We've had university robotics labs asking for a machine they can teach and experiment with on real walls, so I want us to build a wall-climbing suction robot. Expect two a year. It works indoors on dry concrete, wood and plastic faces. It has to climb up and down, turn while it's on the wall, cross a floor, and get from the floor onto the wall by itself. No ceilings. A metre a minute is quick enough. It carries 5 kg of the lab's own gear, and it should read the distance to the next wall from up to 3 m away.

The robot itself should stay within 25 kg so that two people can lift it up to a wall. With the tether unplugged it has to go into a case of 1.1 x 0.35 x 0.65 m inside. The labs already have a ground station, which feeds one tether with air at 8 bar, 48 V at 8 A and 24 V at 2 A, so about 430 W in all. On a wall it always has a safety rope clipped on, but I don't want it to need the rope. Keep the usual factor of two for vacuum lifting against coming off the wall. One leaky spot under it mustn't drop it, and neither must losing air or power.

You've got our machine shop, with welding, sheet metal and printing in the same building. We also have regular suppliers for castings, mouldings, gears, heat treatment, coatings, circuit boards and the usual catalogue parts. Talk to the labs if you need to know more about their walls.

## Design

**What the wall asks for**

Robot and payload at the limit are 30 kg. A first list (frame with drives and electronics 11 kg, each leg with its hip, ankle and foot 8.5 kg) already gives about 28 kg without payload, so I size for 33 kg. Three cases matter: one foot holding everything on a wall, one foot holding it while the body swings from floor to wall, and the free foot lifted off a floor at full reach.

Wheels under one suction chamber are quick, but a crack in concrete empties the chamber and an inside corner breaks the seal. A sliding frame with two sets of pads climbs well but stays in one plane. Two feet joined by a body that bends can do both, so I take a biped.

**Feet that peel before they pull off**

A 55 mm cup at 85% vacuum holds 2,376 mm² x 0.085 N/mm² = 202 N. Ten give 2,020 N, and I rate a foot at 980 N straight pull. Peeling decides the layout. Eight cups in two rows, 60 mm apart along the foot, hinge on the lowest pair and resist 2 x 202 N x (60² + 120² + 180²) / 180 mm = 113 N m before the farthest pair lets go. A wall step with payload takes an estimated 91 N m, a factor of only 1.2. One more cup at each end, 142 mm from the centre, raises the resistance to 198 N m. Across the foot it is only 87 N m, so on a wall each foot must land with its length upright.

The cups are piped in five pairs. The two of a pair lie opposite each other across the hub, so a leak never takes both long levers at one end. Each pair has its own ejector with a non-return valve. The foot plate is 6 mm aluminium.

**Legs: one air cylinder each**

Each leg is a parallelogram of 210 mm links, which keeps the foot square to the hip without a driven ankle tilt. The links swing from 24° to 67° off the wall's normal, and both legs together give a stride of about 215 mm.

Climbing lifts all but the standing foot and its ankle, about 28.5 kg, and takes 280 N x 192 mm / 41.6 mm = 1,290 N at the cylinder's shortest lever. A regulator on board lowers the tether's 8 bar to a steady 6. A 50 mm bore with a 16 mm rod then pulls 1,060 N, which is too little. A 63 mm bore pulls 1,750 N and pushes 1,870 N. A servo and reducer would also do it, but air is on board anyway, and the cylinder weighs 1.0 kg against 1.9 kg for the ankle's set. It rocks on the hip axis and pushes the middle of the inner links. A milled yoke ties those links together, since they carry about 75 N m of twist when the body lies sideways.

The links are 6 mm 7075 plate, laser-cut, faced and reamed. They turn on 10 mm steel pins in PTFE-lined bushes.

**Hips that mirror each other**

With both hips at 45° the soles stand square to each other, which is the floor-to-wall move; the range is 20° in and 50° out. A motor on each hip would put 1.8 kg of motor and gearhead at the free end, 490 mm from the standing hip. One motor near the middle has about half that lever and keeps the hips in step.

Motor and gearhead are about 176 mm long. The side plates stand 180 mm apart and the belts need part of that, so the motor points at the wall and drives through a 2:1 bevel pair. Two equal spur gears reverse the second shaft, and an 8 mm pitch belt runs to each hip.

The motor gives 0.64 N m x 120 x 2 x 30/22 x 0.55 = 115 N m, limited to 100. At full stride on a floor the standing hip needs (16 kg x 0.245 m + 8.5 kg x 0.6 m) x 9.81 = 88 N m, and the free hip adds about 10. That leaves almost nothing of the continuous rating; the 140 N m peak covers starts. The belt then pulls 140 N m / 38.2 mm = 3,670 N, against 3,750 N allowed. The tension left in its slack side comes on top, so the belt's maker must confirm the sum of both, or the peak must come down.

The drive shaft has two supports, a 6005 bearing in the bevel housing and a bush in the near plate, 130 mm apart. A third in the far plate would have to line up within the bush's 0.04 mm of play across a bolted mount.

**Swivels**

Turning on the wall with the legs gathered takes 280 N x 0.38 m = 106 N m. A hollow-shaft servo with a 160:1 strain-wave set gives 1.27 x 160 x 0.7 = 142 N m; the set bears 140 on average. A crossed-roller ring, 40 x 65 mm, takes the peeling moment. The foot's air line and lead run down the hollow shaft and twist by half a turn each way.

**Frame and making**

Two 6 mm plates of 6061, 540 x 364 mm, are joined by four bars and the motor mount. A welded tube frame would distort and need boring afterwards. Flat plates are laser-cut, and each gets its bush seats in one set-up. At two robots a year nothing justifies a mould or die: plates and sheet are laser-cut, round parts turned, blocks milled. Spur gears are hobbed and case-hardened; the bevel pair, reducers, motors, cylinders, cups and valves are bought. The payload sits on four M6 threads on the wall side of the far plate, where it adds least to the peeling moment.

**Lines, assembly and service**

The ankle motors' cables hang in free loops, and the feet's air lines are recoil tubes with the leads coiled inside. Every moving cable is clamped on the frame before it reaches a plug there.

Cups and ejectors go on the foot plates first, and each foot is leak-tested. Ankles, hips and lift drive are bench units. They go onto the far plate, the belts are looped on, and the near plate closes the frame. Idlers in slots tension the belts by jack screws. Slots in the spur gears then trim the rear hip by 3.5° each way, through holes in the far plate. For a new belt the idlers come out, two cable clamps are taken off the near plate, and the plate comes off by six screws and two caps.

**Check against the brief**

- Payload 5 kg: met by legs and swivels. For the hips it isn't shown: about 2% in hand at full stride, on estimated masses without cables. If the weighed robot needs more, the floor stride must be shortened.
- Mass 25 kg: missed. The estimate is 28 kg before cables. 3 kg, the cables and all additions below must come out of frame, shafts and legs, and no leg may load the hips more than now.
- Case: met. Gathered, it is 1.00 m long, under 0.30 m wide and 0.55 m high, over cups, cable loops and rangefinder.
- Floor to wall: the hips reach it, with 45° of 50° at each. How the second foot clears the floor as it follows onto the wall is to be tested. Straight down it hits: even crosswise it reaches 0.88 m below the first foot's centre, at most 0.86 m up. The body must first turn aside on the upper swivel, and no further than it needs: fully sideways, with that leg at full stride, it would take 280 N x (0.38 + 0.11) m = 137 N m of the set's 140.
- Crossing a floor: a straight stride peels with an estimated 99 N m, half of what the foot resists, but it is also the move that leaves the hips so little. To be tested.
- Safety rope: the robot shouldn't need it, which is missed until the factor of two and the vacuum tanks below are put right. It clips to a bought M10 swivel eye on the far plate. The rope pulls sideways, which the 230 kg rating of a plain M10 eye bolt doesn't cover; the swivel eye is rated 400 kg in any direction. Under its nut a steel plate, 50 x 50 x 4 mm, backs the frame. How these and the 6 mm plate take a fall is to be tested.
- Factor of two on the wall: a step has 198/91 = 2.2 at 85% vacuum. But the other foot may let go at 80%, which leaves 2.05, too close to call met on an estimated moment. The change of plane takes about 120 N m and has 1.65, missed. The controller makes it only with the leg on the wall at full stride. Each foot needs a second cup at both ends, on a sixth ejector: 198 + 202 x 0.284 = 255 N m, or 2.1, but only 2.0 at 80%. With the 120 N m still to be checked on the weighed robot, that has nothing in hand, so the end cups must be larger or stand further out.
- One leak: with the worst pair gone a foot peels at an estimated 158 N m, factors of 1.7 and 1.3. It holds, to be tested on rough concrete.
- Loss of air or power: missed, for want of vacuum tanks. The non-return valves keep the vacuum, the vacuum valves are open without current, brakes close and the cylinders' valves centre. How long it holds is to be tested. Each pair of cups needs a vacuum tank that outlasts a rescue, sized by that test and shut off only while the foot is free, so that no step has to empty it again. Whether six tanks and the sixth ejector fit on a foot, clear of the passing links, must still be checked.
- Turning on the wall: needs a friction of about 0.65, or 0.9 with a leaking pair, when the legs are gathered. Fully sideways at full stride it would be 137/106 of that, about 0.84 and 1.16, so the tread also limits how far the body may turn aside between floor and wall; that angle must be worked out. To be tested on each surface. Twelve cups need 0.65 x 10/12 = 0.54; the tread must show twice that, or be changed.
- 1 m/min: a 215 mm cycle may take 12.9 s, and the moves take about 3.6 s (two piston strokes of 1 s and four hip moves of 8° at 20°/s). To be tested with real vacuum times.
- Supply: all three joints at rated torque and speed need about 273 W at their motors' shafts, against 384 W on the 48 V line. The 111 W left must cover the losses of motors and amplifiers, which are to be measured, as is the 24 V line with its brakes, valves and sensors. At peak torque and the same speed the three would take 418 W, so the controller must keep them from peaking together.
- Distance to 3 m: met by a bought laser unit for 0.1 to 4 m.
- Two a year: met, with no tooling.

One more weak spot: at full stride the lift motor clears the wall by only 19 mm, so the operator has to steer round ledges. Belts and links are open, so nobody stands within reach while it moves. Each robot comes with a barrier for its work area, and the switch on the barrier's gate is wired into the same stop loop as the ground station's button. The belts need covers too, which is missed: how these clear the swinging hips, the cables and the idlers' way out must still be worked out.

The model that follows doesn't have the second end cups with their ejector, the larger size or longer reach of the end cups, the tanks or the belt covers yet. These must be in, the tread proven and the excess weight out, before I release it.

design.py (build123d, millimetres) builds the pieces and their assembly, and ends with product, the parts list, where each made piece names the folder of its shop programs. Its other words: bodies: what moves as one, the first standing still; joins: how the copies of a body hold; joints: a tree, each at 0 in the pose drawn; stops: copies that meet at the end of a range; loops: pins that close a linkage; couples: gears, screws, belts and cables; cables: drawn only; order: each copy with the way it comes from, and how far; show: about six seconds of the product at work; stands: false if it is held, hung or bolted down; mounted: what a wall, door or bench holds; yearly: how many are made in a year; spec: the ratings, loads, sizes and flows of such a product; drives: what moves each axis; tools: tool points with their payload; balances: it walks, flies, swims or balances. Part 1 of 4:

FILE: design.py
from collections import defaultdict
from math import acos, asin, atan2, cos, degrees, dist, hypot, pi, radians, remainder, sin, tan

from build123d import *


REAR_SWING, FRONT_SWING = 26.5, 34  # of the links, from the wall's normal

# ---- Fits and threads
PRESS, SLIP, RUN, BEARING_FIT = 0.04, 0.02, 0.04, 0.01  # on the shaft's diameter
END_PLAY, SIDE_PLAY, LEAD_IN, CENTRE_DEPTH = 0.1, 0.2, 0.5, 2.5
RING_PROUD = 0.2  # an outer ring stands so far out of its seat, and its retainer clamps it
PITCH = {3: 0.5, 4: 0.7, 5: 0.8, 6: 1, 8: 1.25, 10: 1.5, 14: 2, 25: 1.5}
CLEARANCE = {3: 3.4, 4: 4.5, 5: 5.5, 6: 6.6, 8: 9, 10: 11}
CAP_HEAD = {3: 5.5, 4: 7, 5: 8.5, 6: 10, 8: 13}
HEX_KEY = {3: 2.5, 4: 3, 5: 4, 6: 5, 8: 6}
SUNK_HEAD = 2.24  # ISO 10642, times the thread
FINE_PITCH, GLAND_PITCH = 1, 1.5  # of the M8 proximity switches and the M16 sockets, and of the M12 gland
DOWEL_L, DOWEL_FIT = 16, 0.012  # ISO 2338 m6

# ---- Side frames: x from the line of the hips away from the wall, y toward the front hip, z across
HIP_Y, TIP_R = 245, 25
FRAME_IN, FRAME_T = 90, 6
FRAME_OUT = FRAME_IN + FRAME_T
FRAME_X, CORNER_Y, CORNER_R = 182, 93, 6
SPINE, STRUT = 36, 20
WINDOW_X, WINDOW_Y, RIB_Y, WINDOW_R = 165, 68, 88, 5
SHAFT_Y = 30
JOURNAL_D, BUSH_SEAT, BUSH_RIM, BUSH_RIM_T = 20, 23, 30, 1.5  # hips and middle shafts run in flanged bushes that fill the plate
SHOULDER_Z = FRAME_IN - BUSH_RIM_T - SIDE_PLAY
IDLER_X, IDLER_Y, IDLER_TRAVEL = 18.5, 156, 15
TUG_W, TUG_T, TUG_TAIL, TUG_LUG, JACK_GAP, JACK_Z, JACK_L = 16, 4, 10, 6, 5, -2.5, 16
TUG_REACH = SPINE + JACK_GAP - IDLER_X
PAYLOAD_X, PAYLOAD_PITCH = -120, 50  # four M6 in the far frame's ribs keep the payload near the wall
PAYLOAD_HOLES = [(PAYLOAD_X + i * PAYLOAD_PITCH / 2, j * (WINDOW_Y + RIB_Y) / 2) for i in (1, -1) for j in (1, -1)]
ROPE_EYE_AT, ROPE_EYE_THREAD, ROPE_PLATE, ROPE_PLATE_T = (0, 105), 20, 50, 4  # M10 swivel eye on the far frame, with a square plate behind it
BAR_W, BAR_H, BAR_Y, BAR_THREAD = 20, 15, 86, 12
BAR_X = FRAME_X - BAR_W / 2
TRAY_SCREW_Z, SHELF_SCREW_Z = 55, -25
LEAD_CLAMPS = {"Foot lead clamp": -14, "Sensor lead clamp": 4}  # their screws, under each outer bar
OUTER_BAR_HOLES = (TRAY_SCREW_Z, SHELF_SCREW_Z, -TRAY_SCREW_Z, *LEAD_CLAMPS.values())
SERVO_CABLE, TUBE, SUPPLY_TUBE, LEAD, FOOT_LEAD, TETHER_LEAD = 8, 4, 6, 3, 4, 6
# Rubber-lined P-clamps squeeze every moving cable before it reaches a plug
CLAMP_W, CLAMP_T, CLAMP_EAR, CLAMP_SQUEEZE, CLAMP_REACH, PAIR_REACH = 10, 1.5, 2, 0.2, 9, 15
NEAR_CLAMP, NEAR_CLAMP_TURN, FAR_CLAMP, TETHER_CLAMP, TETHER_CLAMP_TURN = (92, 173), 35, (0, -75), (-24, -200), 45
TIE_W, TIE_T = 4.8, 1.2
HOME_AT, HOME_HOLE, HOME_Z, SWITCH_L = (-47, 218.5), 8.5, 58.5, 48  # sees the front hip's bridge screw at 20 degrees outward
CORNER_SCREWS = [(i * BAR_X, j * BAR_Y) for i in (1, -1) for j in (1, -1)]
NEAR_SEATS = [(0, y) for y in (HIP_Y, SHAFT_Y, -SHAFT_Y, -HIP_Y)]
FAR_SEATS = [(0, y) for y in (HIP_Y, SHAFT_Y, -HIP_Y)]  # hips and reverse shaft; the drive shaft ends at its ball bearing

# ---- Lift drive
MOUNT_X, MOUNT_T, ARM_Y, ARM_W, WEB = -68, 10, 78, 16, (-62, 30)
MOUNT_FACE, MOUNT_R, PAD_THREAD = MOUNT_X + MOUNT_T / 2, 8, 10
MOUNT_GUSSET = 50  # braces the long arm beside the bevel housing
MOUNT_SCREWS = [(MOUNT_X, j * ARM_Y) for j in (1, -1)]
MOTOR_Z = -19
# A housed size 17 strain-wave unit: 63 nose, 79 flange, eight M4 on 71, and a keyed shaft 14 x 30. Its lengths count from the bevel gears' apex.
GEARHEAD_NOSE, GEARHEAD_D, GEARHEAD_PCD, GEARHEAD_FLANGE_T, GEARHEAD_SHAFT, GEARHEAD_RATIO = 63, 79, 71, 13, 14, 120
GEARHEAD_TIP, GEARHEAD_FACE, GEARHEAD_END, SHIM_T = 20, 51, 96, 0.5  # one shim under its flange and one before the crown gear set the mesh
GEARHEAD_FLANGE = MOUNT_T / 2 - MOUNT_X + SHIM_T
MODULE, PINION_TEETH, CROWN_TEETH, BEVEL_FACE, BACKLASH = 2, 20, 40, 14, 0.15
PINION_FRONT, PINION_BODY, PINION_BACK, CROWN_FRONT, CROWN_BODY, CROWN_BACK = 27.5, 42.2, 50, 16, 24.5, 45  # from the apex
PINION_HUB_D, PINION_KEY, PINION_KEY_DEPTH, PINION_SCREW_AT, PINION_SCREW_L = 28, 5, 2.3, 46, 6
CROWN_BORE, CROWN_HUB_D, CROWN_KEY, CROWN_KEY_H, CROWN_KEY_L, CROWN_KEY_DEPTHS = 25, 40, 8, 7, 28, (4, 3.3)  # DIN 6885, in shaft and hub
CROWN_COLLAR_D, CROWN_COLLAR_W, CROWN_SPACER_D, CROWN_SHIM_D = 30, 3, 31, 35
CROWN_BEARING, CROWN_NUT, CROWN_THREAD_L = (CROWN_BORE, 47, 12), (38, 7), 9  # 6005 and KM 5
# The bevel housing has its origin at the apex, and the frame's axes.
CASE_SIDE, CASE_FLANGE_T, CASE_NOSE_R, CASE_TOP, CASE_FLOOR, CASE_THREAD = 80, 15, 33, 11, -13, 14
CASE_BOTTOM, CASE_BACK, CASE_SEAT_DEPTH = CASE_FLOOR - CROWN_BEARING[2] + RING_PROUD, MOUNT_FACE + CASE_FLANGE_T, 12.5
PINION_POCKET_D, PINION_POCKET_END, SPACER_BORE, RELIEF_DEPTH, CASE_DOWEL_AT = 46, 25.8, 34, 1, (-31, 31)
NOSE_BUSH = (GEARHEAD_SHAFT, 16, 8, 22)  # bore, seat, length and flange
CROWN_LIP_D, CROWN_RETAINER_D, CROWN_RETAINER_T, CROWN_RETAINER_PCD = 41, 65, 3, 56
CROWN_BEARING_Z = MOTOR_Z + CASE_FLOOR - CROWN_BEARING[2]
GUARD_T, GUARD_X, GUARD_Y, GUARD_Z, GUARD_SCREW_Y, GUARD_SCREW_Z = 1, 43, 72.5, (-35, 58), 80, (-22, 44)
GUARD_SCREWS = [(i * GUARD_SCREW_Y, z) for i in (1, -1) for z in GUARD_SCREW_Z]
GEAR_TEETH, GEAR_W, GEAR_KEYWAY_R = 2 * SHAFT_Y // MODULE, 16, 0.5
GEAR_Z = 36
# Six screws clamp each spur gear to its pulley. Their slots let the rear hip be timed to the front one, by 3.5 degrees each way.
GEAR_PCD, GEAR_SLOT, GEAR_THREAD, TIMING_HOLE = 36, 3, 16, 7
SHAFT_D, COLLAR_D, COLLAR_W, WAIST_D, WAIST_SLOPE = 22, 25, 6, 20, 7
KEY, SHAFT_KEY_DEPTH, HUB_KEY_DEPTH, KEY_END, KEY_CHAMFER = 6, 3.5, 2.8, 82, 0.3  # DIN 6885
DRIVE_KEY, REVERSE_KEY, CROWN_KEY_END = 45, 28, MOTOR_Z + CROWN_BACK - 0.5
BELT_PITCH, BELT_W, BELT_BACK, CORD_DEPTH = 8, 25, 2.2, 0.69  # 8M belt
GROOVE_W, GROOVE_DEPTH, GROOVE_TIP_R = 5.3, 3.5, 0.9  # 8M groove
DRIVE_TEETH, HIP_TEETH = 22, 30  # the idlers have as many teeth as the drive pulleys
DRIVE_PULLEY_D, HIP_PULLEY_D = (round(n * BELT_PITCH / pi - 2 * CORD_DEPTH, 2) for n in (DRIVE_TEETH, HIP_TEETH))
PULLEY_Z, PULLEY_W, FLANGE_T, FLANGE_RISE, DRIVE_HUB_D = 61, 27, 1.5, 4.5, 48
DRIVE_PULLEY_Z, BELT_Z = GEAR_Z + GEAR_W, PULLEY_Z + PULLEY_W / 2
# With both hips at zero, the drive pulleys stand so that each belt's straight span is a whole number of teeth.
BELT_LEAN = asin((HIP_TEETH - DRIVE_TEETH) * BELT_PITCH / (2 * pi * (HIP_Y - SHAFT_Y)))
SPAN_TEETH = (HIP_Y - SHAFT_Y) * (cos(BELT_LEAN) + BELT_LEAN * sin(BELT_LEAN)) / BELT_PITCH
DRIVE_TURN, REVERSE_TURN = ((2 + k * (-SPAN_TEETH % 1)) * 360 / DRIVE_TEETH for k in (1, -1))
GEAR_TRIM = remainder(180 / GEAR_TEETH - DRIVE_TURN - REVERSE_TURN, 360 / GEAR_TEETH)  # of the reverse gear in its slots
SMALL_BEARING = (8, 22, 7)  # 608, two in each idler
IDLER_BORE, IDLER_RECESS, IDLER_SCREW_HOLE, IDLER_SPACER_D, IDLER_FOOT_D, IDLER_FOOT_T = 19, 26, 8.2, 12, 24, 2
IDLER_SPACER_L = FRAME_IN - BELT_Z - SMALL_BEARING[2]

# ---- Hips: x away from the wall, y outward along the body, z across
HIP_DROP, LINK_GAP = 58, 82
CHEEK_IN, CHEEK_T, CHEEK_R, CHEEK_EAR, CHEEK_LOBE = 41, 8, 27, 15, 10
CHEEK_OUT = CHEEK_IN + CHEEK_T
HIP_PCD, HUB_D, HUB_T, PULLEY_GRIP, PULLEY_COUNTERBORE = 35, 46, 9, 13, 9.5
HIP_DOWEL, PULLEY_DOWEL_DEPTH = 6, 10  # two dowels carry the pulley's torque
BRIDGE_X, BRIDGE_L, BRIDGE_W, BRIDGE_SCREW_X, BRIDGE_THREAD = -47, 42, 18, -35, 15
TRUNNION_D, TRUNNION_SEAT, TRUNNION_L, AXLE_HEAD_D = 12, 14, 9, 26
CAP_D, CAP_T, CAP_PILOT_D, CAP_PILOT_L, CAP_THREAD, CAP_WASHER_T = 30, 2.5, 12, 3, 15, 0.5  # pilot, thread and washer
AXLE_END = FRAME_OUT + CAP_WASHER_T + 2 * SIDE_PLAY
SHORT = 0.3  # a shaft ends so far inside what is clamped on it
BARREL, BARREL_SCREWS, BORE, STROKE, ROD_D, BARREL_BASE = 75.5, 56.5, 63, 40, 16, 49  # ISO 21287 size 63, as long as its base and stroke
BLOCK_W, BLOCK_T, BLOCK_R, BLOCK_HOLE = 77, 20, 5, 24
BARREL_END = BLOCK_T / 2 + BARREL_BASE + STROKE
PISTON_END, PISTON_T = BARREL_END - 6.5, 34  # with its magnet and buffers
ROD_TIP, EYE_IN = 2, 114  # from the hip axis, with the piston home: the links swing from 24 to 67 degrees
CIRCLIP_GAP, CIRCLIP_EYE = 12, 7
PORTS, PORT_BOSS, THROTTLE_L, SENSOR_SLOT, TRANSMITTER_L = (20, 89), 7, 16, 18, 50
TRANSMITTER_Z = PISTON_END - (PISTON_T + STROKE) / 2
PUSH_ROD_D, PUSH_ROD_BODY, PUSH_ROD_L, PUSH_ROD_STUD, PUSH_ROD_FLATS, FLATS_AT = 18, 44, 80, 13, 15, (-34, -22)
EYE_BORE, EYE_W, EYE_SHANK = 14, 19, 57  # ISO 12240-4 rod end

# ---- Legs
LINK_L, LINK_W, LINK_T, COUPLER_W = 210, 28, 6, 25
PIN_D, SEAT_D, BUSH_FLANGE = 10, 12, 1
CLIP_D, CLIP_T, CLIP_GROOVE, PIN_END, PIN_HEAD_D, PIN_HEAD_T = 8, 1, 1.05, 10.5, 16, 2  # DIN 6799
PIN_COLLAR = 1  # a collar or a shim between each link's bush and its cheek or ankle plate
JOURNAL_L, BUSH_OUT = BUSH_FLANGE + LINK_T + 2 * SIDE_PLAY, SIDE_PLAY + BUSH_FLANGE
PIN_FACE = CHEEK_OUT + PIN_COLLAR
LINK_Z = PIN_FACE + BUSH_OUT
LINK_OUT = LINK_Z + LINK_T
LONG_SEAT, PIN_HOLE_SPARE = 16, 3
# The yoke ties the inner links, which carry 75 N m of twist with the body sideways on a wall; x runs from the rod pin to the ankle
YOKE_X, YOKE_T, YOKE_R, FORK_X, FORK_W, FORK_R = (-12, 52), 20, 3, 21, EYE_W + 4 * END_PLAY, 8
YOKE_SCREW_X, YOKE_THREAD, YOKE_DOWEL_X, YOKE_DOWEL, YOKE_DOWEL_DEPTH = 28, 12, 43, 8, 13

# ---- Ankles: z from the wall along the swivel axis, x outward along the foot
ANKLE_H, ANKLE_L, ANKLE_T, ANKLE_R = 74, 116, 16, 4
STACK_D, TIE_PCD, SPLINE_PILOT, PILOT_L = 85, 75, 67, 2  # size 25 strain-wave set
SPLINE_T, FLEX_D, FLEX_PCD, FLEX_PILOT, FLEX_BOSS_T, SWIVEL_RATIO = 10, 62, 30, 20, 3, 160
RING_BORE, RING_D, RING_W, RING_Z, RING_LIP_D, RING_SHOULDER_D = 40, 65, 10, 42, 58, 46  # crossed rollers
RETAINER_T, HOUSING_LIP, HOUSING_BORE, DISC_T, HUB_BORE = 5, 4, 64, 6, 16
PLATE_Z = ANKLE_H - ANKLE_T / 2
SPLINE_Z = PLATE_Z + ANKLE_T
FLEX_Z = RING_Z + RING_W + DISC_T
ADAPTER_Z, ADAPTER_T, ADAPTER_THREAD, SERVO_THREAD = SPLINE_Z + SPLINE_T, 20, 13, 11
SERVO_Z = ADAPTER_Z + ADAPTER_T
SENSOR_R, SENSOR_Z = 50, 46
TIE_COUNT, RING_NIP = 16, 0.015  # each foot hub is faced to end so far inside its own roller ring: the output disc clamps the ring and lies flat on the hub
# square, pilot, bolt circle, screw, shaft, shaft length, ends of front shield, stator, brake and encoder
ANKLE_SERVO = dict(side=60, pilot=50, pcd=70, screw=5, shaft=17, reach=30, ends=(16, 68, 96, 114))
LIFT_SERVO = dict(side=50, pilot=30, pcd=60, screw=4, shaft=8, reach=22, ends=(8, 62, 86, 100))
SERVO_KEY, SERVO_KEY_DEPTH = 3, 1.4
# A foot's air line and lead run down the swivel axis, in a fixed guard tube inside the ankle servo's hollow shaft
SHAFT_BORE, GUARD_TUBE_D, GUARD_TUBE_BORE, GUARD_TUBE_Z, DISC_BORE, HUB_WAY_D, HUB_WAY_Z = 11.5, 10.5, 9, 46, 11, 9.5, 6.5
SWIVEL_GLAND_THREAD, SWIVEL_GLAND_H, SWIVEL_LANE = 6, 7, TUBE / 2 + 0.1  # it grips both at the top of the tube
NOSE_D, NOSE_PITCH, NOSE = 16, 1.5, (-40, -27)  # the shaft's threaded end
SERVO_FLANGE_T, PLUG_X, PLUG_Y, PLUG_Z, PLUG_L = 7, 45, 11.5, 54, 60

# ---- Feet
CUP_D, CUP_H, CUP_PITCH, CUP_ROW, CUP_END = 55, 9.5, 60, 48, 142
CLEATS, CLEAT_Z = 10, 1.5  # a cup settles on the tread inside its lip
STANDING_HEIGHT = CUP_END + CUP_D / 2
STEM_D, STEM_PITCH, STEM_HOLE, STEM_TOP = 9.73, 0.907, 10, 30  # G1/8
SOLE_Z, SOLE_T, SOLE_R = 16, 6, 21
SOLE_TOP = SOLE_Z + SOLE_T
FOOT_HUB_D, FOOT_HUB_T, FOOT_PCD, FOOT_PILOT, FOOT_PILOT_L, FLEX_THREAD = 66, 14, 54, 30, 4, 13
EJECTOR_X, EJECTOR_L, EJECTOR_W, EJECTOR_H, EJECTOR_SCREWS, EJECTOR_PORT = 98, 48, 16, 20, 40, 8
INLET_PORT, INLET_COLLET, COLLET_D = 4, 3, 5.8
SUPPLY_PORT, RELEASE_PORT, BUS_PORT = 4, 10.5, 16.5  # heights on an ejector's hub side
CUPS = [((i - 1.5) * CUP_PITCH, j * CUP_ROW) for j in (1, -1) for i in range(4)] + [(CUP_END, 0), (-CUP_END, 0)]
ELBOW_H, ELBOW_REACH = 8, 13
INNER_PORT, OUTER_PORT = EJECTOR_X - EJECTOR_PORT, EJECTOR_X + EJECTOR_PORT
# For each cup: the way its elbow points, its ejector's port, the height of the arch, and the way there. Each ejector serves two cups that lie
# opposite each other, so that a leak never takes two long levers from one end. The tubes stay low near the hub, and 4 or more under the links.
CUP_TUBES = [
    (-27, (OUTER_PORT, -EJECTOR_W), 66, [(-24, 42, 31), (-14, 43, 29), (2, 43, 26), (42, 35, 26), (92, 27, 68)]),
    (193, (-INNER_PORT, -EJECTOR_W), 56, [(-81, 25, 55), (-87, 2, 66)]),
    (182, (-OUTER_PORT, EJECTOR_W), 58, [(-23, 42, 39), (-50, 37, 44), (-85, 26, 67)]),
    (4, (INNER_PORT, EJECTOR_W), 68, [(126, 32, 72)]),
    (19, (OUTER_PORT, EJECTOR_W), 58, [(-26, -40, 31), (-12, -41, 29), (18, -42, 29), (52, -29, 42), (90, -1, 67)]),
    (172, (-INNER_PORT, EJECTOR_W), 60, [(-81, -33, 55), (-92, -11, 68)]),
    (178, (-OUTER_PORT, -EJECTOR_W), 58, [(-23, -42, 39), (-48, -38, 43), (-86, -29, 68)]),
    (-4, (INNER_PORT, -EJECTOR_W), 68, [(126, -32, 72)]),
    (94, (OUTER_PORT, 0), 65, [(120, 34, 70)]),
    (61, (INNER_PORT, 0), 56, [(-92, 37, 34), (-49, 36, 29), (6, 40, 29), (33, 34, 30), (59, 44, 49), (85, 17, 65)]),
]
STATIONS = [(i * EJECTOR_X, j * EJECTOR_W) for i in (-1, 1) for j in (0, 1, -1)]
STATION_SCREWS = [(x + k * EJECTOR_SCREWS / 2, y) for x, y in STATIONS for k in (1, -1)]

# ---- Equipment tray: x along the body, y across, z away from the wall
SHEET_T = 2
TRAY_Z, TRAY_HALF, TRAY_W, TRAY_LIP = 98, 76.5, 154, 99
TRAY_FLOOR, TRAY_TOP = TRAY_Z + SHEET_T, FRAME_X + SHEET_T
TRAY_WINDOW, TRAY_WINDOW_Z = (134, 56), 138
EDGING_T, EDGING_LIP = 0.8, 3  # a rubber strip round each window
AMP_L, AMP_W, AMP_H, AMP_PITCH, AMP_SCREWS = 110, 34, 30, 38, 120
BOARD_L, BOARD_W, BOARD_T, BOARD_X, BOARD_SCREWS, BOARD_HOLE, POST_L = 136, 74, 1.6, -3, (62, 126), 3.2, 45
# The board's side-entry sockets: on which long edge, and how far along it
BOARD_PLUGS = {"J1": (-1, 22), "J2": (-1, -42), "J3": (1, 32), "J4": (-1, -4.5), "J5": (1, -6), "J6": (-1, -22), "J7": (1, -24), "J8": (-1, 7), "J10": (1, 9)}
VALVES_AT, VALVES_SIZE, VALVE_SCREWS, VALVE_PITCH = (-20, 12), (70, 64, 36), (58, 52), 16
TILT_AT, TILT_SCREWS = (35.5, -16), 30
BOX_AT, BOX_SIZE, BOX_T, BOX_RELIEF = (109, -108), (60, 66, 38), 1.5, 3.5
SHELF_T, SHELF_END, SHELF_R = 4, -15, 2
FINDER_SIZE, FINDER_SCREWS, LENS_D, LENS_PITCH, LENS_Z, BOX_GROMMET = (44, 63, 32), 30, 14, 22, 17, 8
AMP_HOLES = [(i * AMP_SCREWS / 2, j * AMP_PITCH) for i in (1, -1) for j in (-1, 0, 1)]
POST_HOLES = [(BOARD_X + i * BOARD_SCREWS[0] / 2, j * BOARD_SCREWS[1] / 2) for i in (1, -1) for j in (1, -1)]
VALVE_HOLES = [(VALVES_AT[0] + i * VALVE_SCREWS[0] / 2, VALVES_AT[1] + j * VALVE_SCREWS[1] / 2) for i in (1, -1) for j in (1, -1)]
TILT_HOLES = [(TILT_AT[0] + i * TILT_SCREWS / 2, TILT_AT[1]) for i in (1, -1)]
FINDER_HOLES = [(BOX_AT[0] + i * FINDER_SCREWS / 2, BOX_AT[1] - 6) for i in (1, -1)]
SHELF_HOLES = [(BAR_Y, SHELF_SCREW_Z), (BAR_Y, -TRAY_SCREW_Z)]
TRAY_HOLES = [(BAR_Y, TRAY_SCREW_Z), (-BAR_Y, TRAY_SCREW_Z), (-BAR_Y, -TRAY_SCREW_Z)]

# ---- Tether bracket: x and y as x and z of the frame, z down from the rear bar
TETHER_Y, TETHER_T = BAR_Y + BAR_H / 2, 3
TETHER_FROM, TETHER_TO, TETHER_SIDES = -FRAME_X, MOUNT_X + 7, (-42, 30)
TETHER_SCREW_Z = (-34, 16)
TAB_X, TAB_W, TAB_Y, TAB_H = -116, 80, 48, 36
REGULATOR_AT, REGULATOR_SCREWS, REGULATOR_SIDE, REGULATOR_PORT = (-128, -12), 22, 32, 18
SOCKET_X, SOCKET_Z, SOCKET_D, GLAND_D, PANEL_PLAY = -96, TETHER_T + REGULATOR_PORT, 16, 12, 0.4
TAB_HOLES = [(SOCKET_X, SOCKET_D + PANEL_PLAY), (REGULATOR_AT[0], GLAND_D + PANEL_PLAY)]
TETHER_HOLES = [(x, y) for x in (-BAR_X, MOUNT_X) for y in TETHER_SCREW_Z]
REGULATOR_HOLES = [(REGULATOR_AT[0], REGULATOR_AT[1] + j * REGULATOR_SCREWS / 2) for j in (1, -1)]


# ======== Sketches and features that several pieces share

UP = (Align.CENTER, Align.CENTER, Align.MIN)
CUT = Mode.SUBTRACT


def circle_of(count, pcd, start=0):
    return [(pcd / 2 * cos(radians(start + 360 * k / count)), pcd / 2 * sin(radians(start + 360 * k / count))) for k in range(count)]


def square_of(side):
    return [(i * side / 2, j * side / 2) for i in (1, -1) for j in (1, -1)]


def tangent(a, b):
    """The outward normal of the line that touches the circles a and b, each (x, y, r), going anticlockwise."""
    turn = atan2(b[1] - a[1], b[0] - a[0]) - acos((a[2] - b[2]) / dist(a[:2], b[:2]))
    return Vector(cos(turn), sin(turn))


def wrapped(circles):
    """The outline of a string drawn anticlockwise round circles (x, y, r)."""
    with BuildSketch() as outline:
        with BuildLine():
            for a, b, c in zip(circles[-1:] + circles, circles, circles[1:] + circles[:1]):
                arrive, leave = tangent(a, b), tangent(b, c)
                start, end = Vector(b[:2]) + arrive * b[2], Vector(b[:2]) + leave * b[2]
                TangentArc(start, end, tangent=(-arrive.Y, arrive.X))
                Line(end, Vector(c[:2]) + leave * c[2])
        make_face()
    return outline.sketch


def section(*points):
    """Half of a round piece's section, from (radius, z) corners."""
    with BuildSketch(Plane.XZ) as half:
        Polygon(*points, align=None)
    return half.sketch


def steps(start, *stages):
    """The section of a stepped shaft or bore that begins at z = start, from (diameter, end) pairs."""
    points = [(0, start)]
    for d, end in stages:
        points += [(d / 2, points[-1][1]), (d / 2, end)]
    return section(*points, (0, points[-1][1]))


def rims(builder, *circles):
    """The round edges about the z axis that have these (diameter, z)."""
    about_z = [e for e in builder.edges().filter_by(GeomType.CIRCLE) if hypot(e.arc_center.X, e.arc_center.Y) < 1e-3]
    return [e for e in about_z if any(abs(2 * e.radius - d) < 1e-3 and abs(e.arc_center.Z - z) < 1e-3 for d, z in circles)]


def drum(d, start, end, mode=Mode.ADD):
    with Locations((0, 0, start)):
        Cylinder(d / 2, end - start, align=UP, mode=mode)


def slab(length, width, start, end, mode=Mode.ADD):
    with Locations((0, 0, start)):
        Box(length, width, end - start, align=UP, mode=mode)


def tap_drill(d):
    return round(d - PITCH[d] + 0.01, 1)


def drill_depth(d, thread):
    """Full-diameter depth of the drilling under a blind thread."""
    return round(thread + 3 * PITCH[d])


def blind_hole(d, depth):
    """A drilled hole with its point, down from the current places."""
    Hole(d / 2, depth)
    with Locations((0, 0, -depth - 0.3 * d)):
        Cone(0, d / 2, 0.3 * d, align=UP, mode=CUT)


def tapped_hole(d, thread):
    Hole(d / 2, thread)
    blind_hole(tap_drill(d), drill_depth(d, thread))


def lead_in(d):
    """A chamfer on the mouth of a hole at the current places."""
    with Locations((0, 0, -LEAD_IN)):
        Cone(d / 2, d / 2 + LEAD_IN, LEAD_IN, align=UP, mode=CUT)


def centre_hole(z):
    """The lathe's 60 degree centre, in the end at this z."""
    with Locations(facing((0, 0, z), (0, 0, -z))):
        Cone(CENTRE_DEPTH * tan(radians(30)), 0, CENTRE_DEPTH, align=UP, mode=CUT)


def hub_keyway(bore, width, depth, start, end):
    with Locations(((bore / 2 + depth) / 2, 0)):
        slab(bore / 2 + depth, width, start, end, CUT)


def tooth_gap(teeth):
    """The room between two involute teeth of 20 degrees, on the x axis."""
    pitch = MODULE * teeth / 2
    base, root, over = pitch * cos(radians(20)), pitch - 1.25 * MODULE, pitch + 1.3 * MODULE
    involute = lambda r: tan(acos(base / r)) - acos(base / r)
    half = lambda r: (pi * MODULE / 2 + BACKLASH) / (2 * pitch) - involute(pitch) + involute(max(r, base))
    first = max(base, root + 0.3 * MODULE)
    flank = [(r * cos(half(r)), r * sin(half(r))) for r in (first + (over - first) * k / 4 for k in range(5))]
    foot = (root, flank[0][1] - 0.2 * MODULE)
    with BuildSketch() as gap:
        with BuildLine():
            Polyline((root, 0), foot, flank[0])
            Spline(*flank)
            Line(flank[-1], (flank[-1][0], 0))
            mirror(about=Plane.XZ)
        make_face()
    return gap.sketch


def groove_centres(d):
    """Of the round bottom of a belt groove on the x axis, and of the rounded tip beside it."""
    bottom, tip, apart = d / 2 - GROOVE_DEPTH + GROOVE_W / 2, d / 2 - GROOVE_TIP_R, GROOVE_W / 2 + GROOVE_TIP_R
    turn = acos((bottom**2 + tip**2 - apart**2) / (2 * bottom * tip))
    return Vector(bottom, 0), Vector(cos(turn), sin(turn)) * tip


def belt_grooves(teeth, d):
    bottom, tip = groove_centres(d)
    flank, rim, air = bottom + (tip - bottom).normalized() * GROOVE_W / 2, tip.normalized() * d / 2, tip.normalized() * (d / 2 + 1)
    with BuildSketch() as groove:
        with BuildLine():
            RadiusArc(rim, flank, GROOVE_TIP_R)
            Polyline(rim, air, (air.X, 0))
            mirror(about=Plane.XZ)
            ThreePointArc(flank, (d / 2 - GROOVE_DEPTH, 0), (flank.X, -flank.Y))
        make_face()
    with BuildSketch() as grooves:
        with PolarLocations(0, teeth):
            add(groove.sketch)
    return grooves.sketch


def frame_blank():
    """The diamond with its six windows."""
    tip, corner = (0, HIP_Y, TIP_R), (FRAME_X - CORNER_R, CORNER_Y, CORNER_R)
    half = [(corner[0], -corner[1], CORNER_R), corner, tip]
    slant = tangent(corner, tip)
    inside = slant.Y * HIP_Y + TIP_R - STRUT
    triangle = [(SPINE, RIB_Y), ((inside - slant.Y * RIB_Y) / slant.X, RIB_Y), (SPINE, (inside - slant.X * SPINE) / slant.Y)]
    with BuildSketch() as windows:
        Polygon(*triangle, align=None)
        fillet(windows.vertices(), WINDOW_R)
        mirror(about=Plane.XZ)
        with Locations(((SPINE + WINDOW_X) / 2, 0)):
            RectangleRounded(WINDOW_X - SPINE, 2 * WINDOW_Y, WINDOW_R)
        mirror(about=Plane.YZ)
    with BuildSketch() as blank:
        add(wrapped(half + [(-x, -y, r) for x, y, r in half]))
        add(windows.sketch, mode=CUT)
    return blank.sketch


def frame_holes(seats):
    """Seats for bushes from the inner face, six countersunk screws from the outer."""
    with Locations(seats):
        Hole(BUSH_SEAT / 2)
        with Locations(Rot(180, 0, 0)):
            lead_in(BUSH_SEAT)
    with Locations([(x, y, FRAME_T) for x, y in CORNER_SCREWS + MOUNT_SCREWS]):
        CounterSinkHole(CLEARANCE[5] / 2, SUNK_HEAD * 5 / 2, FRAME_T, 90)


def facing(point, way):
    """A place at the point, with its z axis that way."""
    return Plane(point, z_dir=way).location


# ======== Made pieces: frame


GEAR_SCREWS = circle_of(6, GEAR_PCD, 30)
GEARHEAD_SCREWS = circle_of(8, GEARHEAD_PCD, 22.5)
CROWN_RETAINER_SCREWS = circle_of(4, CROWN_RETAINER_PCD, 45)
TIMING_HOLES = [(x, SHAFT_Y + y) for x, y in circle_of(6, GEAR_PCD)]  # a key reaches the reverse gear's screws through the far frame
MOUNT_BOLTS = [(SHAFT_Y + y, MOTOR_Z + z) for y, z in GEARHEAD_SCREWS]
MOUNT_DOWEL = (SHAFT_Y + CASE_DOWEL_AT[0], MOTOR_Z + CASE_DOWEL_AT[1])


def idler_slots():
    with BuildSketch() as slots:
        with Locations((IDLER_X, IDLER_Y), (IDLER_X, -IDLER_Y)):
            SlotCenterToCenter(IDLER_TRAVEL, CLEARANCE[8])
    return slots.sketch


def make_near_frame():
    with BuildPart() as frame:
        extrude(frame_blank(), FRAME_T, dir=(0, 0, 1))
        frame_holes(NEAR_SEATS)
        extrude(idler_slots(), FRAME_T, mode=CUT)
        with Locations(NEAR_CLAMP, TETHER_CLAMP):
            Hole(4 / 2)
    return frame.part


def make_far_frame():
    with BuildPart() as frame:
        extrude(frame_blank(), FRAME_T, dir=(0, 0, 1))
        frame_holes(FAR_SEATS)
        for d, (x, y) in ((HOME_HOLE, HOME_AT), (CLEARANCE[10], ROPE_EYE_AT), (4, FAR_CLAMP)):
            with Locations((x, -y)):
                Hole(d / 2)
        with Locations(PAYLOAD_HOLES):
            Hole(6 / 2)
        with Locations(TIMING_HOLES):
            Hole(TIMING_HOLE / 2)
    return frame.part


def make_rope_plate():
    """It spreads the rope's pull over the far frame's spine."""
    with BuildPart() as plate:
        with BuildSketch():
            RectangleRounded(ROPE_PLATE, ROPE_PLATE, CORNER_R)
            Circle(CLEARANCE[10] / 2, mode=CUT)
        extrude(amount=ROPE_PLATE_T)
    return plate.part


def cross_bar(side_holes):
    with BuildPart() as bar:
        Box(BAR_W, BAR_H, 2 * FRAME_IN)
        with Locations([facing((0, 0, k * FRAME_IN), (0, 0, k)) for k in (1, -1)]):
            tapped_hole(5, BAR_THREAD)
        with Locations(side_holes):
            Hole(4 / 2)
    return bar.part


def make_outer_bar():
    return cross_bar([facing((BAR_W / 2, 0, z), (1, 0, 0)) for z in OUTER_BAR_HOLES])


def make_inner_bar():
    return cross_bar([facing((0, -BAR_H / 2, z), (0, -1, 0)) for z in TETHER_SCREW_Z])


def mount_blank(stock=0.0):
    """An H whose arms reach both side frames, with a pad for the tether bracket. Through the bevel housing it carries the drive shaft's far end."""
    with BuildSketch() as blank:
        with Locations((ARM_Y, 0), (-ARM_Y, 0)):
            Rectangle(ARM_W, 2 * (FRAME_IN + stock))
        with Locations(((ARM_Y - TETHER_Y) / 2, sum(WEB) / 2)):
            Rectangle(ARM_Y + TETHER_Y, WEB[1] - WEB[0])
        with Locations((ARM_Y - ARM_W / 2, WEB[1])):
            Polygon((0, 0), (0, MOUNT_GUSSET), (-MOUNT_GUSSET, 0), align=None)
        roots = [v for v in blank.vertices() if abs(v.X) < TETHER_Y - 1 and abs(v.Y) < FRAME_IN - 1]
        fillet([v for v in roots if abs(v.X) < ARM_Y], MOUNT_R)
    return blank.sketch


def make_motor_mount():
    with BuildPart() as mount:
        extrude(mount_blank(), MOUNT_T / 2, both=True)
        with Locations((SHAFT_Y, MOTOR_Z)):
            Hole(GEARHEAD_NOSE / 2)
            with Locations(facing((0, 0, -MOUNT_T / 2), (0, 0, -1))):
                lead_in(GEARHEAD_NOSE)
        with Locations(MOUNT_BOLTS):
            Hole(CLEARANCE[4] / 2)
        with Locations(facing((*MOUNT_DOWEL, -MOUNT_T / 2), (0, 0, -1))):
            Hole(HIP_DOWEL / 2)
            lead_in(HIP_DOWEL)
        with Locations(GUARD_SCREWS):
            Hole(4 / 2)
        with Locations([facing((i * ARM_Y, j * FRAME_IN, 0), (0, j, 0)) for i in (1, -1) for j in (1, -1)]):
            tapped_hole(5, BAR_THREAD)
        with Locations([facing((-TETHER_Y, y, 0), (-1, 0, 0)) for y in TETHER_SCREW_Z]):
            tapped_hole(4, PAD_THREAD)
    return mount.part


def bent(corners, t):
    """The section of a sheet t thick that lies to the left of a line of square corners, in XZ."""
    ways = [(Vector(b) - Vector(a)).normalized() for a, b in zip(corners, corners[1:])]
    lefts = [Vector(-w.Y, w.X) * t for w in ways]
    shifts = [lefts[0], *(a + b for a, b in zip(lefts, lefts[1:])), lefts[-1]]
    with BuildSketch() as sheet:
        Polygon(*corners, *[Vector(c) + s for c, s in zip(corners, shifts)][::-1], align=None)
        for corner, shift, a, b in zip(corners[1:], shifts[1:], ways, ways[1:]):
            to_left = a.cross(b).Z > 0
            fillet(sheet.vertices().sort_by_distance(Vector(corner) + shift)[0], t if to_left else 2 * t)
            fillet(sheet.vertices().sort_by_distance(Vector(corner))[0], 2 * t if to_left else t)
    return Plane.XZ * sheet.sketch


def make_finder_shelf():
    """It lies on the tray's front lip and carries the rangefinder beside the frame."""
    (left, right), (low, high) = [(at - size / 2, at + size / 2) for at, size in zip(BOX_AT, BOX_SIZE)]
    with BuildPart() as shelf:
        with BuildSketch() as flat:
            Polygon((left, low), (right, low), (right, high), (TRAY_LIP, SHELF_END), (left, SHELF_END), align=None)
            fillet(flat.vertices(), SHELF_R)
            for d, spots in ((3, FINDER_HOLES), (4, SHELF_HOLES)):
                with Locations(spots):
                    Circle(CLEARANCE[d] / 2, mode=CUT)
        extrude(amount=SHELF_T)
    return shelf.part


def make_tray():
    half = [(TRAY_HALF, TRAY_Z), (TRAY_HALF, FRAME_X), (TRAY_LIP, FRAME_X)]
    with BuildPart() as tray:
        extrude(bent([(-x, z) for x, z in half[::-1]] + half, SHEET_T), TRAY_W / 2, both=True)
        with BuildSketch(Plane.YZ):
            with Locations((0, TRAY_WINDOW_Z)):
                RectangleRounded(*TRAY_WINDOW, WINDOW_R)
        extrude(amount=TRAY_LIP, both=True, mode=CUT)
        with Locations(AMP_HOLES + TILT_HOLES + POST_HOLES + VALVE_HOLES):
            Hole(CLEARANCE[3] / 2)
        with Locations(TRAY_HOLES + SHELF_HOLES):
            Hole(CLEARANCE[4] / 2)
    return tray.part


def tether_blank():
    with BuildSketch() as blank:
        with Locations(((TETHER_FROM + TETHER_TO) / 2, sum(TETHER_SIDES) / 2)):
            RectangleRounded(TETHER_TO - TETHER_FROM, TETHER_SIDES[1] - TETHER_SIDES[0], WINDOW_R)
    return blank.sketch


def make_tether_bracket():
    with BuildPart() as bracket:
        extrude(tether_blank(), TETHER_T)
        tab = bent([(TETHER_SIDES[1], 0), (TAB_Y, 0), (TAB_Y, TAB_H)], TETHER_T)
        extrude(Pos(TAB_X, 0) * Rot(0, 0, 90) * tab, TAB_W / 2, both=True)
        with Locations(TETHER_HOLES + REGULATOR_HOLES):
            Hole(CLEARANCE[4] / 2)
        for x, d in TAB_HOLES:
            with Locations(facing((x, TAB_Y, SOCKET_Z), (0, 1, 0))):
                Hole(d / 2, 2 * TETHER_T)
    return bracket.part


def make_rangefinder_box():
    """Four walls folded down from a lid, with open corners."""
    length, width, height = BOX_SIZE
    arch = lambda side: bent([(side / 2, 0), (side / 2, height), (-side / 2, height), (-side / 2, 0)], BOX_T)
    with BuildPart() as box:
        extrude(arch(length), width / 2 - BOX_RELIEF, both=True)
        extrude(Rot(0, 0, 90) * arch(width), length / 2 - BOX_RELIEF, both=True)
        with Locations([facing((length / 2, j * LENS_PITCH / 2, LENS_Z), (1, 0, 0)) for j in (1, -1)]):
            Hole(LENS_D / 2, 2 * BOX_T)
        with Locations(facing((-length / 2, 0, LENS_Z), (-1, 0, 0))):
            Hole(BOX_GROMMET / 2, 2 * BOX_T)
        with Locations([facing((i * FINDER_SCREWS / 2, -width / 2, LENS_Z), (0, -1, 0)) for i in (1, -1)]):
            Hole(CLEARANCE[3] / 2, 2 * BOX_T)
    return box.part


def make_controller_board():
    with BuildPart() as board:
        with BuildSketch():
            Rectangle(BOARD_W, BOARD_L)
            with GridLocations(*BOARD_SCREWS, 2, 2):
                Circle(BOARD_HOLE / 2, mode=CUT)
        extrude(amount=BOARD_T)
    return board.part


# ======== Made pieces: lift drive


def shaft_keyway(d, width, depth, end, length):
    """The floor of a keyway on the x side of a shaft."""
    with BuildSketch(Plane.YZ.offset(d / 2 - depth)) as floor:
        with Locations((0, end - length / 2)):
            SlotOverall(length, width, rotation=90)
    return floor.sketch


def middle_shaft(key_length, start, *stages):
    """From its far end over these (diameter, end) stages to the seat of gear and pulley, and the near journal."""
    end, journal = FRAME_OUT, JOURNAL_D - RUN
    with BuildPart() as shaft:
        revolve(steps(start, *stages, (COLLAR_D, GEAR_Z), (SHAFT_D - SLIP, SHOULDER_Z - SHORT), (journal, end)), Axis.Z)
        chamfer(rims(shaft, (journal, start), (journal, end), (SHAFT_D - SLIP, SHOULDER_Z - SHORT)), LEAD_IN)
        centre_hole(end)
        centre_hole(start)
        extrude(shaft_keyway(SHAFT_D, KEY, SHAFT_KEY_DEPTH, KEY_END, key_length), KEY, mode=CUT)
    return shaft.part


CROWN_THREAD_START, CROWN_RELIEF_END = CROWN_BEARING_Z - CROWN_THREAD_L, CROWN_BEARING_Z + 2


def make_drive_shaft():
    """It runs in two supports: the bevel housing's ball bearing and the near frame's bush. A nut draws bearing, spacer and crown gear against its collar."""
    (root, width), collar = thread_relief(CROWN_BORE), MOTOR_Z + CROWN_BACK
    with BuildPart() as shaft:
        add(middle_shaft(DRIVE_KEY, CROWN_THREAD_START, (CROWN_BORE, CROWN_RELIEF_END - width), (root, CROWN_RELIEF_END),
                         (CROWN_BORE + BEARING_FIT, collar), (CROWN_COLLAR_D, collar + CROWN_COLLAR_W)))
        chamfer(rims(shaft, (CROWN_BORE, CROWN_THREAD_START)), 1)
        extrude(shaft_keyway(CROWN_BORE, CROWN_KEY, CROWN_KEY_DEPTHS[0], CROWN_KEY_END, CROWN_KEY_L), CROWN_KEY, mode=CUT)
    return shaft.part


def waist():
    """The (radius, z) corners of the thinner length between the reverse shaft's two collars."""
    near, far = GEAR_Z - COLLAR_W, COLLAR_W - SHOULDER_Z
    return [(COLLAR_D / 2, far), (WAIST_D / 2, far + WAIST_SLOPE), (WAIST_D / 2, near - WAIST_SLOPE), (COLLAR_D / 2, near)]


def make_reverse_shaft():
    """It only carries its gear and pulley, which pass the torque by their screws."""
    with BuildPart() as shaft:
        add(middle_shaft(REVERSE_KEY, -FRAME_OUT, (JOURNAL_D - RUN, -SHOULDER_Z)))
        revolve(section(*waist()), Axis.Z, mode=CUT)
    return shaft.part


def tongue_side():
    """Where a side of the bevel housing's tongue leaves the flange, and where it meets the round nose."""
    corner = (CASE_BACK, CASE_SIDE / 2, 0)
    return Vector(corner), tangent((0, 0, CASE_NOSE_R), corner) * CASE_NOSE_R


def make_bevel_housing():
    """It holds the gearhead's nose, the tip of the pinion's shaft and the crown gear's bearing in one piece, so that the tooth forces close within it."""
    (corner, nose), seat, face = tongue_side(), CROWN_BEARING[1] - BEARING_FIT, Plane.YZ.offset(MOUNT_FACE)
    into_flange = lambda y, z, depth=0: facing((MOUNT_FACE + depth, y, z), (-1, 0, 0))
    with BuildPart() as housing:
        with BuildSketch(face):
            Rectangle(CASE_SIDE, CASE_SIDE)
        extrude(amount=CASE_FLANGE_T)
        with BuildSketch(Plane.XY.offset(CASE_BOTTOM)):
            with BuildLine():
                Polyline(nose, corner, (corner.X, -corner.Y), (nose.X, -nose.Y))
                ThreePointArc((nose.X, -nose.Y), (CASE_NOSE_R, 0), nose)
            make_face()
        extrude(amount=CASE_TOP - CASE_BOTTOM)
        revolve(steps(CASE_BOTTOM, (seat, CASE_FLOOR), (CROWN_LIP_D, CASE_FLOOR + RELIEF_DEPTH), (SPACER_BORE, CASE_TOP)), Axis.Z, mode=CUT)
        chamfer(rims(housing, (seat, CASE_BOTTOM)), LEAD_IN)
        with Locations(into_flange(0, 0)):
            CounterBoreHole(PINION_POCKET_D / 2, GEARHEAD_NOSE / 2, CASE_SEAT_DEPTH, -MOUNT_FACE - PINION_POCKET_END)
            lead_in(GEARHEAD_NOSE)
        with Locations(into_flange(0, 0, -MOUNT_FACE - PINION_POCKET_END)):
            Hole(NOSE_BUSH[1] / 2, PINION_POCKET_END)
            lead_in(NOSE_BUSH[1])
        with Locations([into_flange(*spot) for spot in GEARHEAD_SCREWS]):
            tapped_hole(4, CASE_THREAD)
        with Locations(into_flange(*CASE_DOWEL_AT)):
            Hole(HIP_DOWEL / 2, CASE_FLANGE_T)
            lead_in(HIP_DOWEL)
        with Locations([facing((x, y, CASE_BOTTOM), (0, 0, -1)) for x, y in CROWN_RETAINER_SCREWS]):
            tapped_hole(4, PAD_THREAD)
    return housing.part


def bolted_ring(bore, d, thickness, screws):
    """A flat ring with holes for M4."""
    with BuildPart() as ring:
        with BuildSketch():
            Circle(d / 2)
            Circle(bore / 2, mode=CUT)
            with Locations(screws):
                Circle(CLEARANCE[4] / 2, mode=CUT)
        extrude(amount=thickness)
    return ring.part


def make_crown_retainer():
    return bolted_ring(CROWN_LIP_D, CROWN_RETAINER_D, CROWN_RETAINER_T, CROWN_RETAINER_SCREWS)


def make_gearhead_shim():
    """Its thickness is chosen by the marking on the bevel gears' teeth."""
    return bolted_ring(GEARHEAD_NOSE + 0.4, GEARHEAD_D, SHIM_T, GEARHEAD_SCREWS)


def make_crown_spacer():
    length = CROWN_FRONT - SHIM_T - CASE_FLOOR
    with BuildPart() as spacer:
        drum(CROWN_SPACER_D, 0, length)
        Hole((CROWN_BORE + 0.1) / 2)
        chamfer(spacer.edges().filter_by(GeomType.CIRCLE), SHORT)
    return spacer.part


def make_gear_guard():
    """A hat section over the gears, in the axes of the tray."""
    half = [(GUARD_Y, GUARD_X), (GUARD_Y, MOUNT_FACE), (ARM_Y + ARM_W / 2, MOUNT_FACE)]
    with BuildPart() as guard:
        extrude(Pos(0, sum(GUARD_Z) / 2) * bent([(-x, z) for x, z in half[::-1]] + half, GUARD_T), (GUARD_Z[1] - GUARD_Z[0]) / 2, both=True)
        with Locations(GUARD_SCREWS):
            Hole(CLEARANCE[4] / 2)
    return guard.part

def gear_blank(stock=0.0):
    tip = MODULE * (GEAR_TEETH + 2)
    with BuildPart() as blank:
        drum(tip, 0, GEAR_W)
        Hole((SHAFT_D - stock) / 2)
        chamfer(blank.edges().filter_by(GeomType.CIRCLE), LEAD_IN)
    return blank.part


def make_spur_gear():
    """Case-hardened."""
    with BuildPart() as gear:
        add(gear_blank())
        with BuildSketch():
            with PolarLocations(0, GEAR_TEETH, 180 / GEAR_TEETH):
                add(tooth_gap(GEAR_TEETH))
            with Locations((SHAFT_D / 2, 0)):
                RectangleRounded(2 * HUB_KEY_DEPTH, KEY, GEAR_KEYWAY_R)
            with PolarLocations(GEAR_PCD / 2, len(GEAR_SCREWS), 30):
                SlotCenterToCenter(GEAR_SLOT, CLEARANCE[6], rotation=90)
        extrude(amount=GEAR_W, mode=CUT)
    return gear.part


def pulley_blank(d, hub, start):
    """A hub from this place across the frame, a flange, the belt's face, and a land that runs on the bush."""
    face = PULLEY_Z - start
    with BuildPart() as blank:
        revolve(steps(0, (hub, face - FLANGE_T), (d + FLANGE_RISE, face), (d, face + PULLEY_W), (COLLAR_D, SHOULDER_Z - start)), Axis.Z)
        Hole(SHAFT_D / 2)
        chamfer(rims(blank, (SHAFT_D, 0), (hub, 0)), LEAD_IN)
    return blank.part


def make_drive_pulley():
    with BuildPart() as pulley:
        add(pulley_blank(DRIVE_PULLEY_D, DRIVE_HUB_D, DRIVE_PULLEY_Z))
        extrude(Pos(0, 0, PULLEY_Z - DRIVE_PULLEY_Z) * belt_grooves(DRIVE_TEETH, DRIVE_PULLEY_D), PULLEY_W, dir=(0, 0, 1), mode=CUT)
        hub_keyway(SHAFT_D, KEY, HUB_KEY_DEPTH, 0, SHOULDER_Z - DRIVE_PULLEY_Z)
        with Locations([facing((x, y, 0), (0, 0, -1)) for x, y in GEAR_SCREWS]):
            tapped_hole(6, GEAR_THREAD)
    return pulley.part


def idler_blank():
    half, (_, d, width) = PULLEY_W / 2, SMALL_BEARING
    with BuildPart() as blank:
        revolve(steps(-half, (DRIVE_PULLEY_D, half), (DRIVE_PULLEY_D + FLANGE_RISE, half + FLANGE_T)), Axis.Z)
        revolve(steps(-half, (IDLER_BORE, -width), (d - BEARING_FIT, width), (IDLER_RECESS, half + FLANGE_T)), Axis.Z, mode=CUT)
        chamfer(rims(blank, (d - BEARING_FIT, width)), LEAD_IN)
    return blank.part


def make_idler_roller():
    """It runs inside the belt, and its flange guides the edge that the pulleys leave free."""
    with BuildPart() as roller:
        add(idler_blank())
        extrude(belt_grooves(DRIVE_TEETH, DRIVE_PULLEY_D), PULLEY_W / 2, both=True, mode=CUT)
    return roller.part


def make_idler_spacer():
    """Its broad foot bridges the frame's slot."""
    with BuildPart() as spacer:
        revolve(steps(0, (IDLER_FOOT_D, IDLER_FOOT_T), (IDLER_SPACER_D, IDLER_SPACER_L)), Axis.Z)
        Hole(IDLER_SCREW_HOLE / 2)
        chamfer(rims(spacer, (IDLER_FOOT_D, 0), (IDLER_SPACER_D, IDLER_SPACER_L)), SHORT)
    return spacer.part


def make_idler_tug():
    """It lies under the head of the idler's screw; a jack screw in its lug bears on the edge of the frame's spine."""
    end = TUG_REACH + TUG_LUG
    with BuildPart() as tug:
        with BuildSketch(Plane.XZ):
            Polygon((-TUG_TAIL, 0), (TUG_REACH, 0), (TUG_REACH, -FRAME_T), (end, -FRAME_T), (end, TUG_T), (-TUG_TAIL, TUG_T), align=None)
        extrude(amount=TUG_W / 2, both=True)
        Hole(IDLER_SCREW_HOLE / 2)
        with Locations(facing((end, 0, JACK_Z), (1, 0, 0))):
            Hole(4 / 2, TUG_LUG)
    return tug.part


# ======== Made pieces: hip and leg


def cheek_blank():
    side = [(BRIDGE_SCREW_X, LINK_GAP / 2, CHEEK_LOBE), (-HIP_DROP, LINK_GAP / 2, CHEEK_EAR)]
    return wrapped([(0, 0, CHEEK_R), *side, *[(x, -y, r) for x, y, r in side[::-1]]])


CHEEK_PINS = [(-HIP_DROP, j * LINK_GAP / 2) for j in (1, -1)]
CHEEK_SCREWS = [(BRIDGE_SCREW_X, j * LINK_GAP / 2) for j in (1, -1)]
HIP_DOWELS = circle_of(2, HIP_PCD, 90)


def reamed_through(d, spots, thickness):
    with Locations(spots):
        Hole(d / 2)
        with Locations((0, 0, thickness), Rot(180, 0, 0)):
            lead_in(d)


def make_hip_cheek():
    with BuildPart() as cheek:
        extrude(cheek_blank(), CHEEK_T, dir=(0, 0, 1))
        reamed_through(SHAFT_D, [(0, 0)], CHEEK_T)
        reamed_through(SEAT_D, CHEEK_PINS, CHEEK_T)
        reamed_through(HIP_DOWEL, HIP_DOWELS, CHEEK_T)
        with Locations(CHEEK_SCREWS):
            Hole(CLEARANCE[8] / 2)
        with Locations(circle_of(6, HIP_PCD)):
            Hole(5 / 2)
    return cheek.part


def make_hip_bridge():
    with BuildPart() as bridge:
        with Locations((BRIDGE_X, 0)):
            Box(BRIDGE_L, BRIDGE_W, 2 * CHEEK_IN)
        with Locations([facing((-HIP_DROP, 0, k * CHEEK_IN), (0, 0, k)) for k in (1, -1)]):
            Hole(SEAT_D / 2, CHEEK_IN)
            lead_in(SEAT_D)
        with Locations([facing((BRIDGE_SCREW_X, 0, k * CHEEK_IN), (0, 0, k)) for k in (1, -1)]):
            tapped_hole(8, BRIDGE_THREAD)
    return bridge.part


AXLE_START = BLOCK_W / 2 + BUSH_FLANGE - TRUNNION_L + 0.5


def axle_blank():
    pin, journal = TRUNNION_D - RUN, JOURNAL_D - RUN
    with BuildPart() as blank:
        revolve(steps(AXLE_START, (pin, BLOCK_W / 2 + BUSH_FLANGE + END_PLAY), (AXLE_HEAD_D, CHEEK_IN), (SHAFT_D + PRESS, CHEEK_OUT - LEAD_IN),
                      (SHAFT_D - SLIP, SHOULDER_Z - SHORT), (journal, AXLE_END)), Axis.Z)
        drum(CAP_PILOT_D, AXLE_END - CAP_PILOT_L, AXLE_END, CUT)
        chamfer(rims(blank, (pin, AXLE_START), (journal, AXLE_END), (SHAFT_D - SLIP, SHOULDER_Z - SHORT), (CAP_PILOT_D, AXLE_END)), LEAD_IN)
    return blank.part


def make_hip_axle():
    """Its inner end is the cylinder's trunnion, its outer end runs in the frame."""
    with BuildPart() as axle:
        add(axle_blank())
        with Locations((0, 0, AXLE_END)):
            tapped_hole(5, CAP_THREAD)
    return axle.part


def make_hip_pulley():
    with BuildPart() as pulley:
        add(pulley_blank(HIP_PULLEY_D, HUB_D, CHEEK_OUT))
        extrude(Pos(0, 0, PULLEY_Z - CHEEK_OUT) * belt_grooves(HIP_TEETH, HIP_PULLEY_D), PULLEY_W, dir=(0, 0, 1), mode=CUT)
        with Locations(circle_of(6, HIP_PCD)):
            Hole(CLEARANCE[5] / 2)
            drum(PULLEY_COUNTERBORE, PULLEY_GRIP, SHOULDER_Z - CHEEK_OUT, CUT)
        with Locations([facing((x, y, 0), (0, 0, -1)) for x, y in HIP_DOWELS]):
            blind_hole(HIP_DOWEL, PULLEY_DOWEL_DEPTH)
            lead_in(HIP_DOWEL)
    return pulley.part


def make_hip_hub():
    with BuildPart() as hub:
        revolve(steps(0, (HUB_D, HUB_T), (COLLAR_D, SHOULDER_Z - CHEEK_OUT)), Axis.Z)
        Hole(SHAFT_D / 2)
        chamfer(rims(hub, (SHAFT_D, 0), (HUB_D, 0), (HUB_D, HUB_T)), LEAD_IN)
        with Locations(circle_of(6, HIP_PCD, 30)):
            Hole(CLEARANCE[5] / 2)
    return hub.part


def make_hip_cap():
    """It holds the frame's tip in, so that both frames share a side load."""
    pilot = CAP_PILOT_D - 0.1
    with BuildPart() as cap:
        revolve(steps(-CAP_PILOT_L, (pilot, 0), (CAP_D, CAP_T)), Axis.Z)
        chamfer(rims(cap, (pilot, -CAP_PILOT_L), (CAP_D, CAP_T)), LEAD_IN)
        with Locations((0, 0, CAP_T)):
            CounterSinkHole(CLEARANCE[5] / 2, SUNK_HEAD * 5 / 2, CAP_T + CAP_PILOT_L, 90)
    return cap.part


def block_blank():
    with BuildSketch() as blank:
        RectangleRounded(BLOCK_W, BLOCK_W, BLOCK_R)
    return blank.sketch


def make_trunnion_block():
    with BuildPart() as block:
        extrude(block_blank(), BLOCK_T / 2, both=True)
        Hole(BLOCK_HOLE / 2)
        with Locations(square_of(BARREL_SCREWS)):
            Hole(CLEARANCE[8] / 2)
        with Locations([facing((0, j * BLOCK_W / 2, 0), (0, j, 0)) for j in (1, -1)]):
            Hole(TRUNNION_SEAT / 2, BLOCK_W / 2)
            lead_in(TRUNNION_SEAT)
    return block.part


def thread_relief(d):
    """Diameter and width of the groove at a thread's shoulder."""
    return round(d - 1.5 * PITCH[d], 1), 2 * PITCH[d]


def push_rod_blank():
    (big_d, big_w), (small_d, small_w) = thread_relief(14), thread_relief(10)
    with BuildPart() as blank:
        revolve(steps(-PUSH_ROD_L, (14, -PUSH_ROD_BODY - big_w), (big_d, -PUSH_ROD_BODY), (PUSH_ROD_D, 0), (small_d, small_w), (10, PUSH_ROD_STUD)), Axis.Z)
        chamfer(rims(blank, (14, -PUSH_ROD_L)), 1.3)
        chamfer(rims(blank, (10, PUSH_ROD_STUD)), 1)
        chamfer(rims(blank, (PUSH_ROD_D, 0), (PUSH_ROD_D, -PUSH_ROD_BODY)), LEAD_IN)
        centre_hole(-PUSH_ROD_L)
    return blank.part


def make_push_rod():
    with BuildPart() as rod:
        add(push_rod_blank())
        with Locations([(i * PUSH_ROD_FLATS, 0) for i in (1, -1)]):
            slab(PUSH_ROD_FLATS, PUSH_ROD_D, *FLATS_AT, CUT)
    return rod.part


def strap_blank(length, width):
    return wrapped([(0, 0, width / 2), (length, 0, width / 2)])


LINK_HOLES = [(k * LINK_L / 2, 0) for k in range(3)]
COUPLER_HOLES = [(0, 0), (LINK_GAP, 0)]


def make_outer_link():
    with BuildPart() as link:
        extrude(strap_blank(LINK_L, LINK_W), LINK_T, dir=(0, 0, 1))
        reamed_through(SEAT_D, LINK_HOLES, LINK_T)
    return link.part


def make_inner_link():
    """An outer link with a dowel and a screw for the yoke, both flush under the coupler."""
    with BuildPart() as link:
        add(make_outer_link())
        reamed_through(YOKE_DOWEL, [(LINK_L / 2 + YOKE_DOWEL_X, 0)], LINK_T)
        with Locations((LINK_L / 2 + YOKE_SCREW_X, 0, LINK_T)):
            CounterSinkHole(CLEARANCE[6] / 2, SUNK_HEAD * 6 / 2, LINK_T, 90)
    return link.part


def yoke_blank():
    """A fork round the rod end, in XZ."""
    with BuildSketch(Plane.XZ) as blank:
        with Locations((sum(YOKE_X) / 2, 0)):
            Rectangle(YOKE_X[1] - YOKE_X[0], 2 * LINK_Z)
        with Locations((FORK_X - LINK_Z, 0)):
            RectangleRounded(2 * LINK_Z, FORK_W, FORK_R, mode=CUT)
        fillet(blank.vertices().group_by(Axis.X)[0].filter_by(lambda v: abs(v.Y) < FORK_W), YOKE_R)
    return blank.sketch
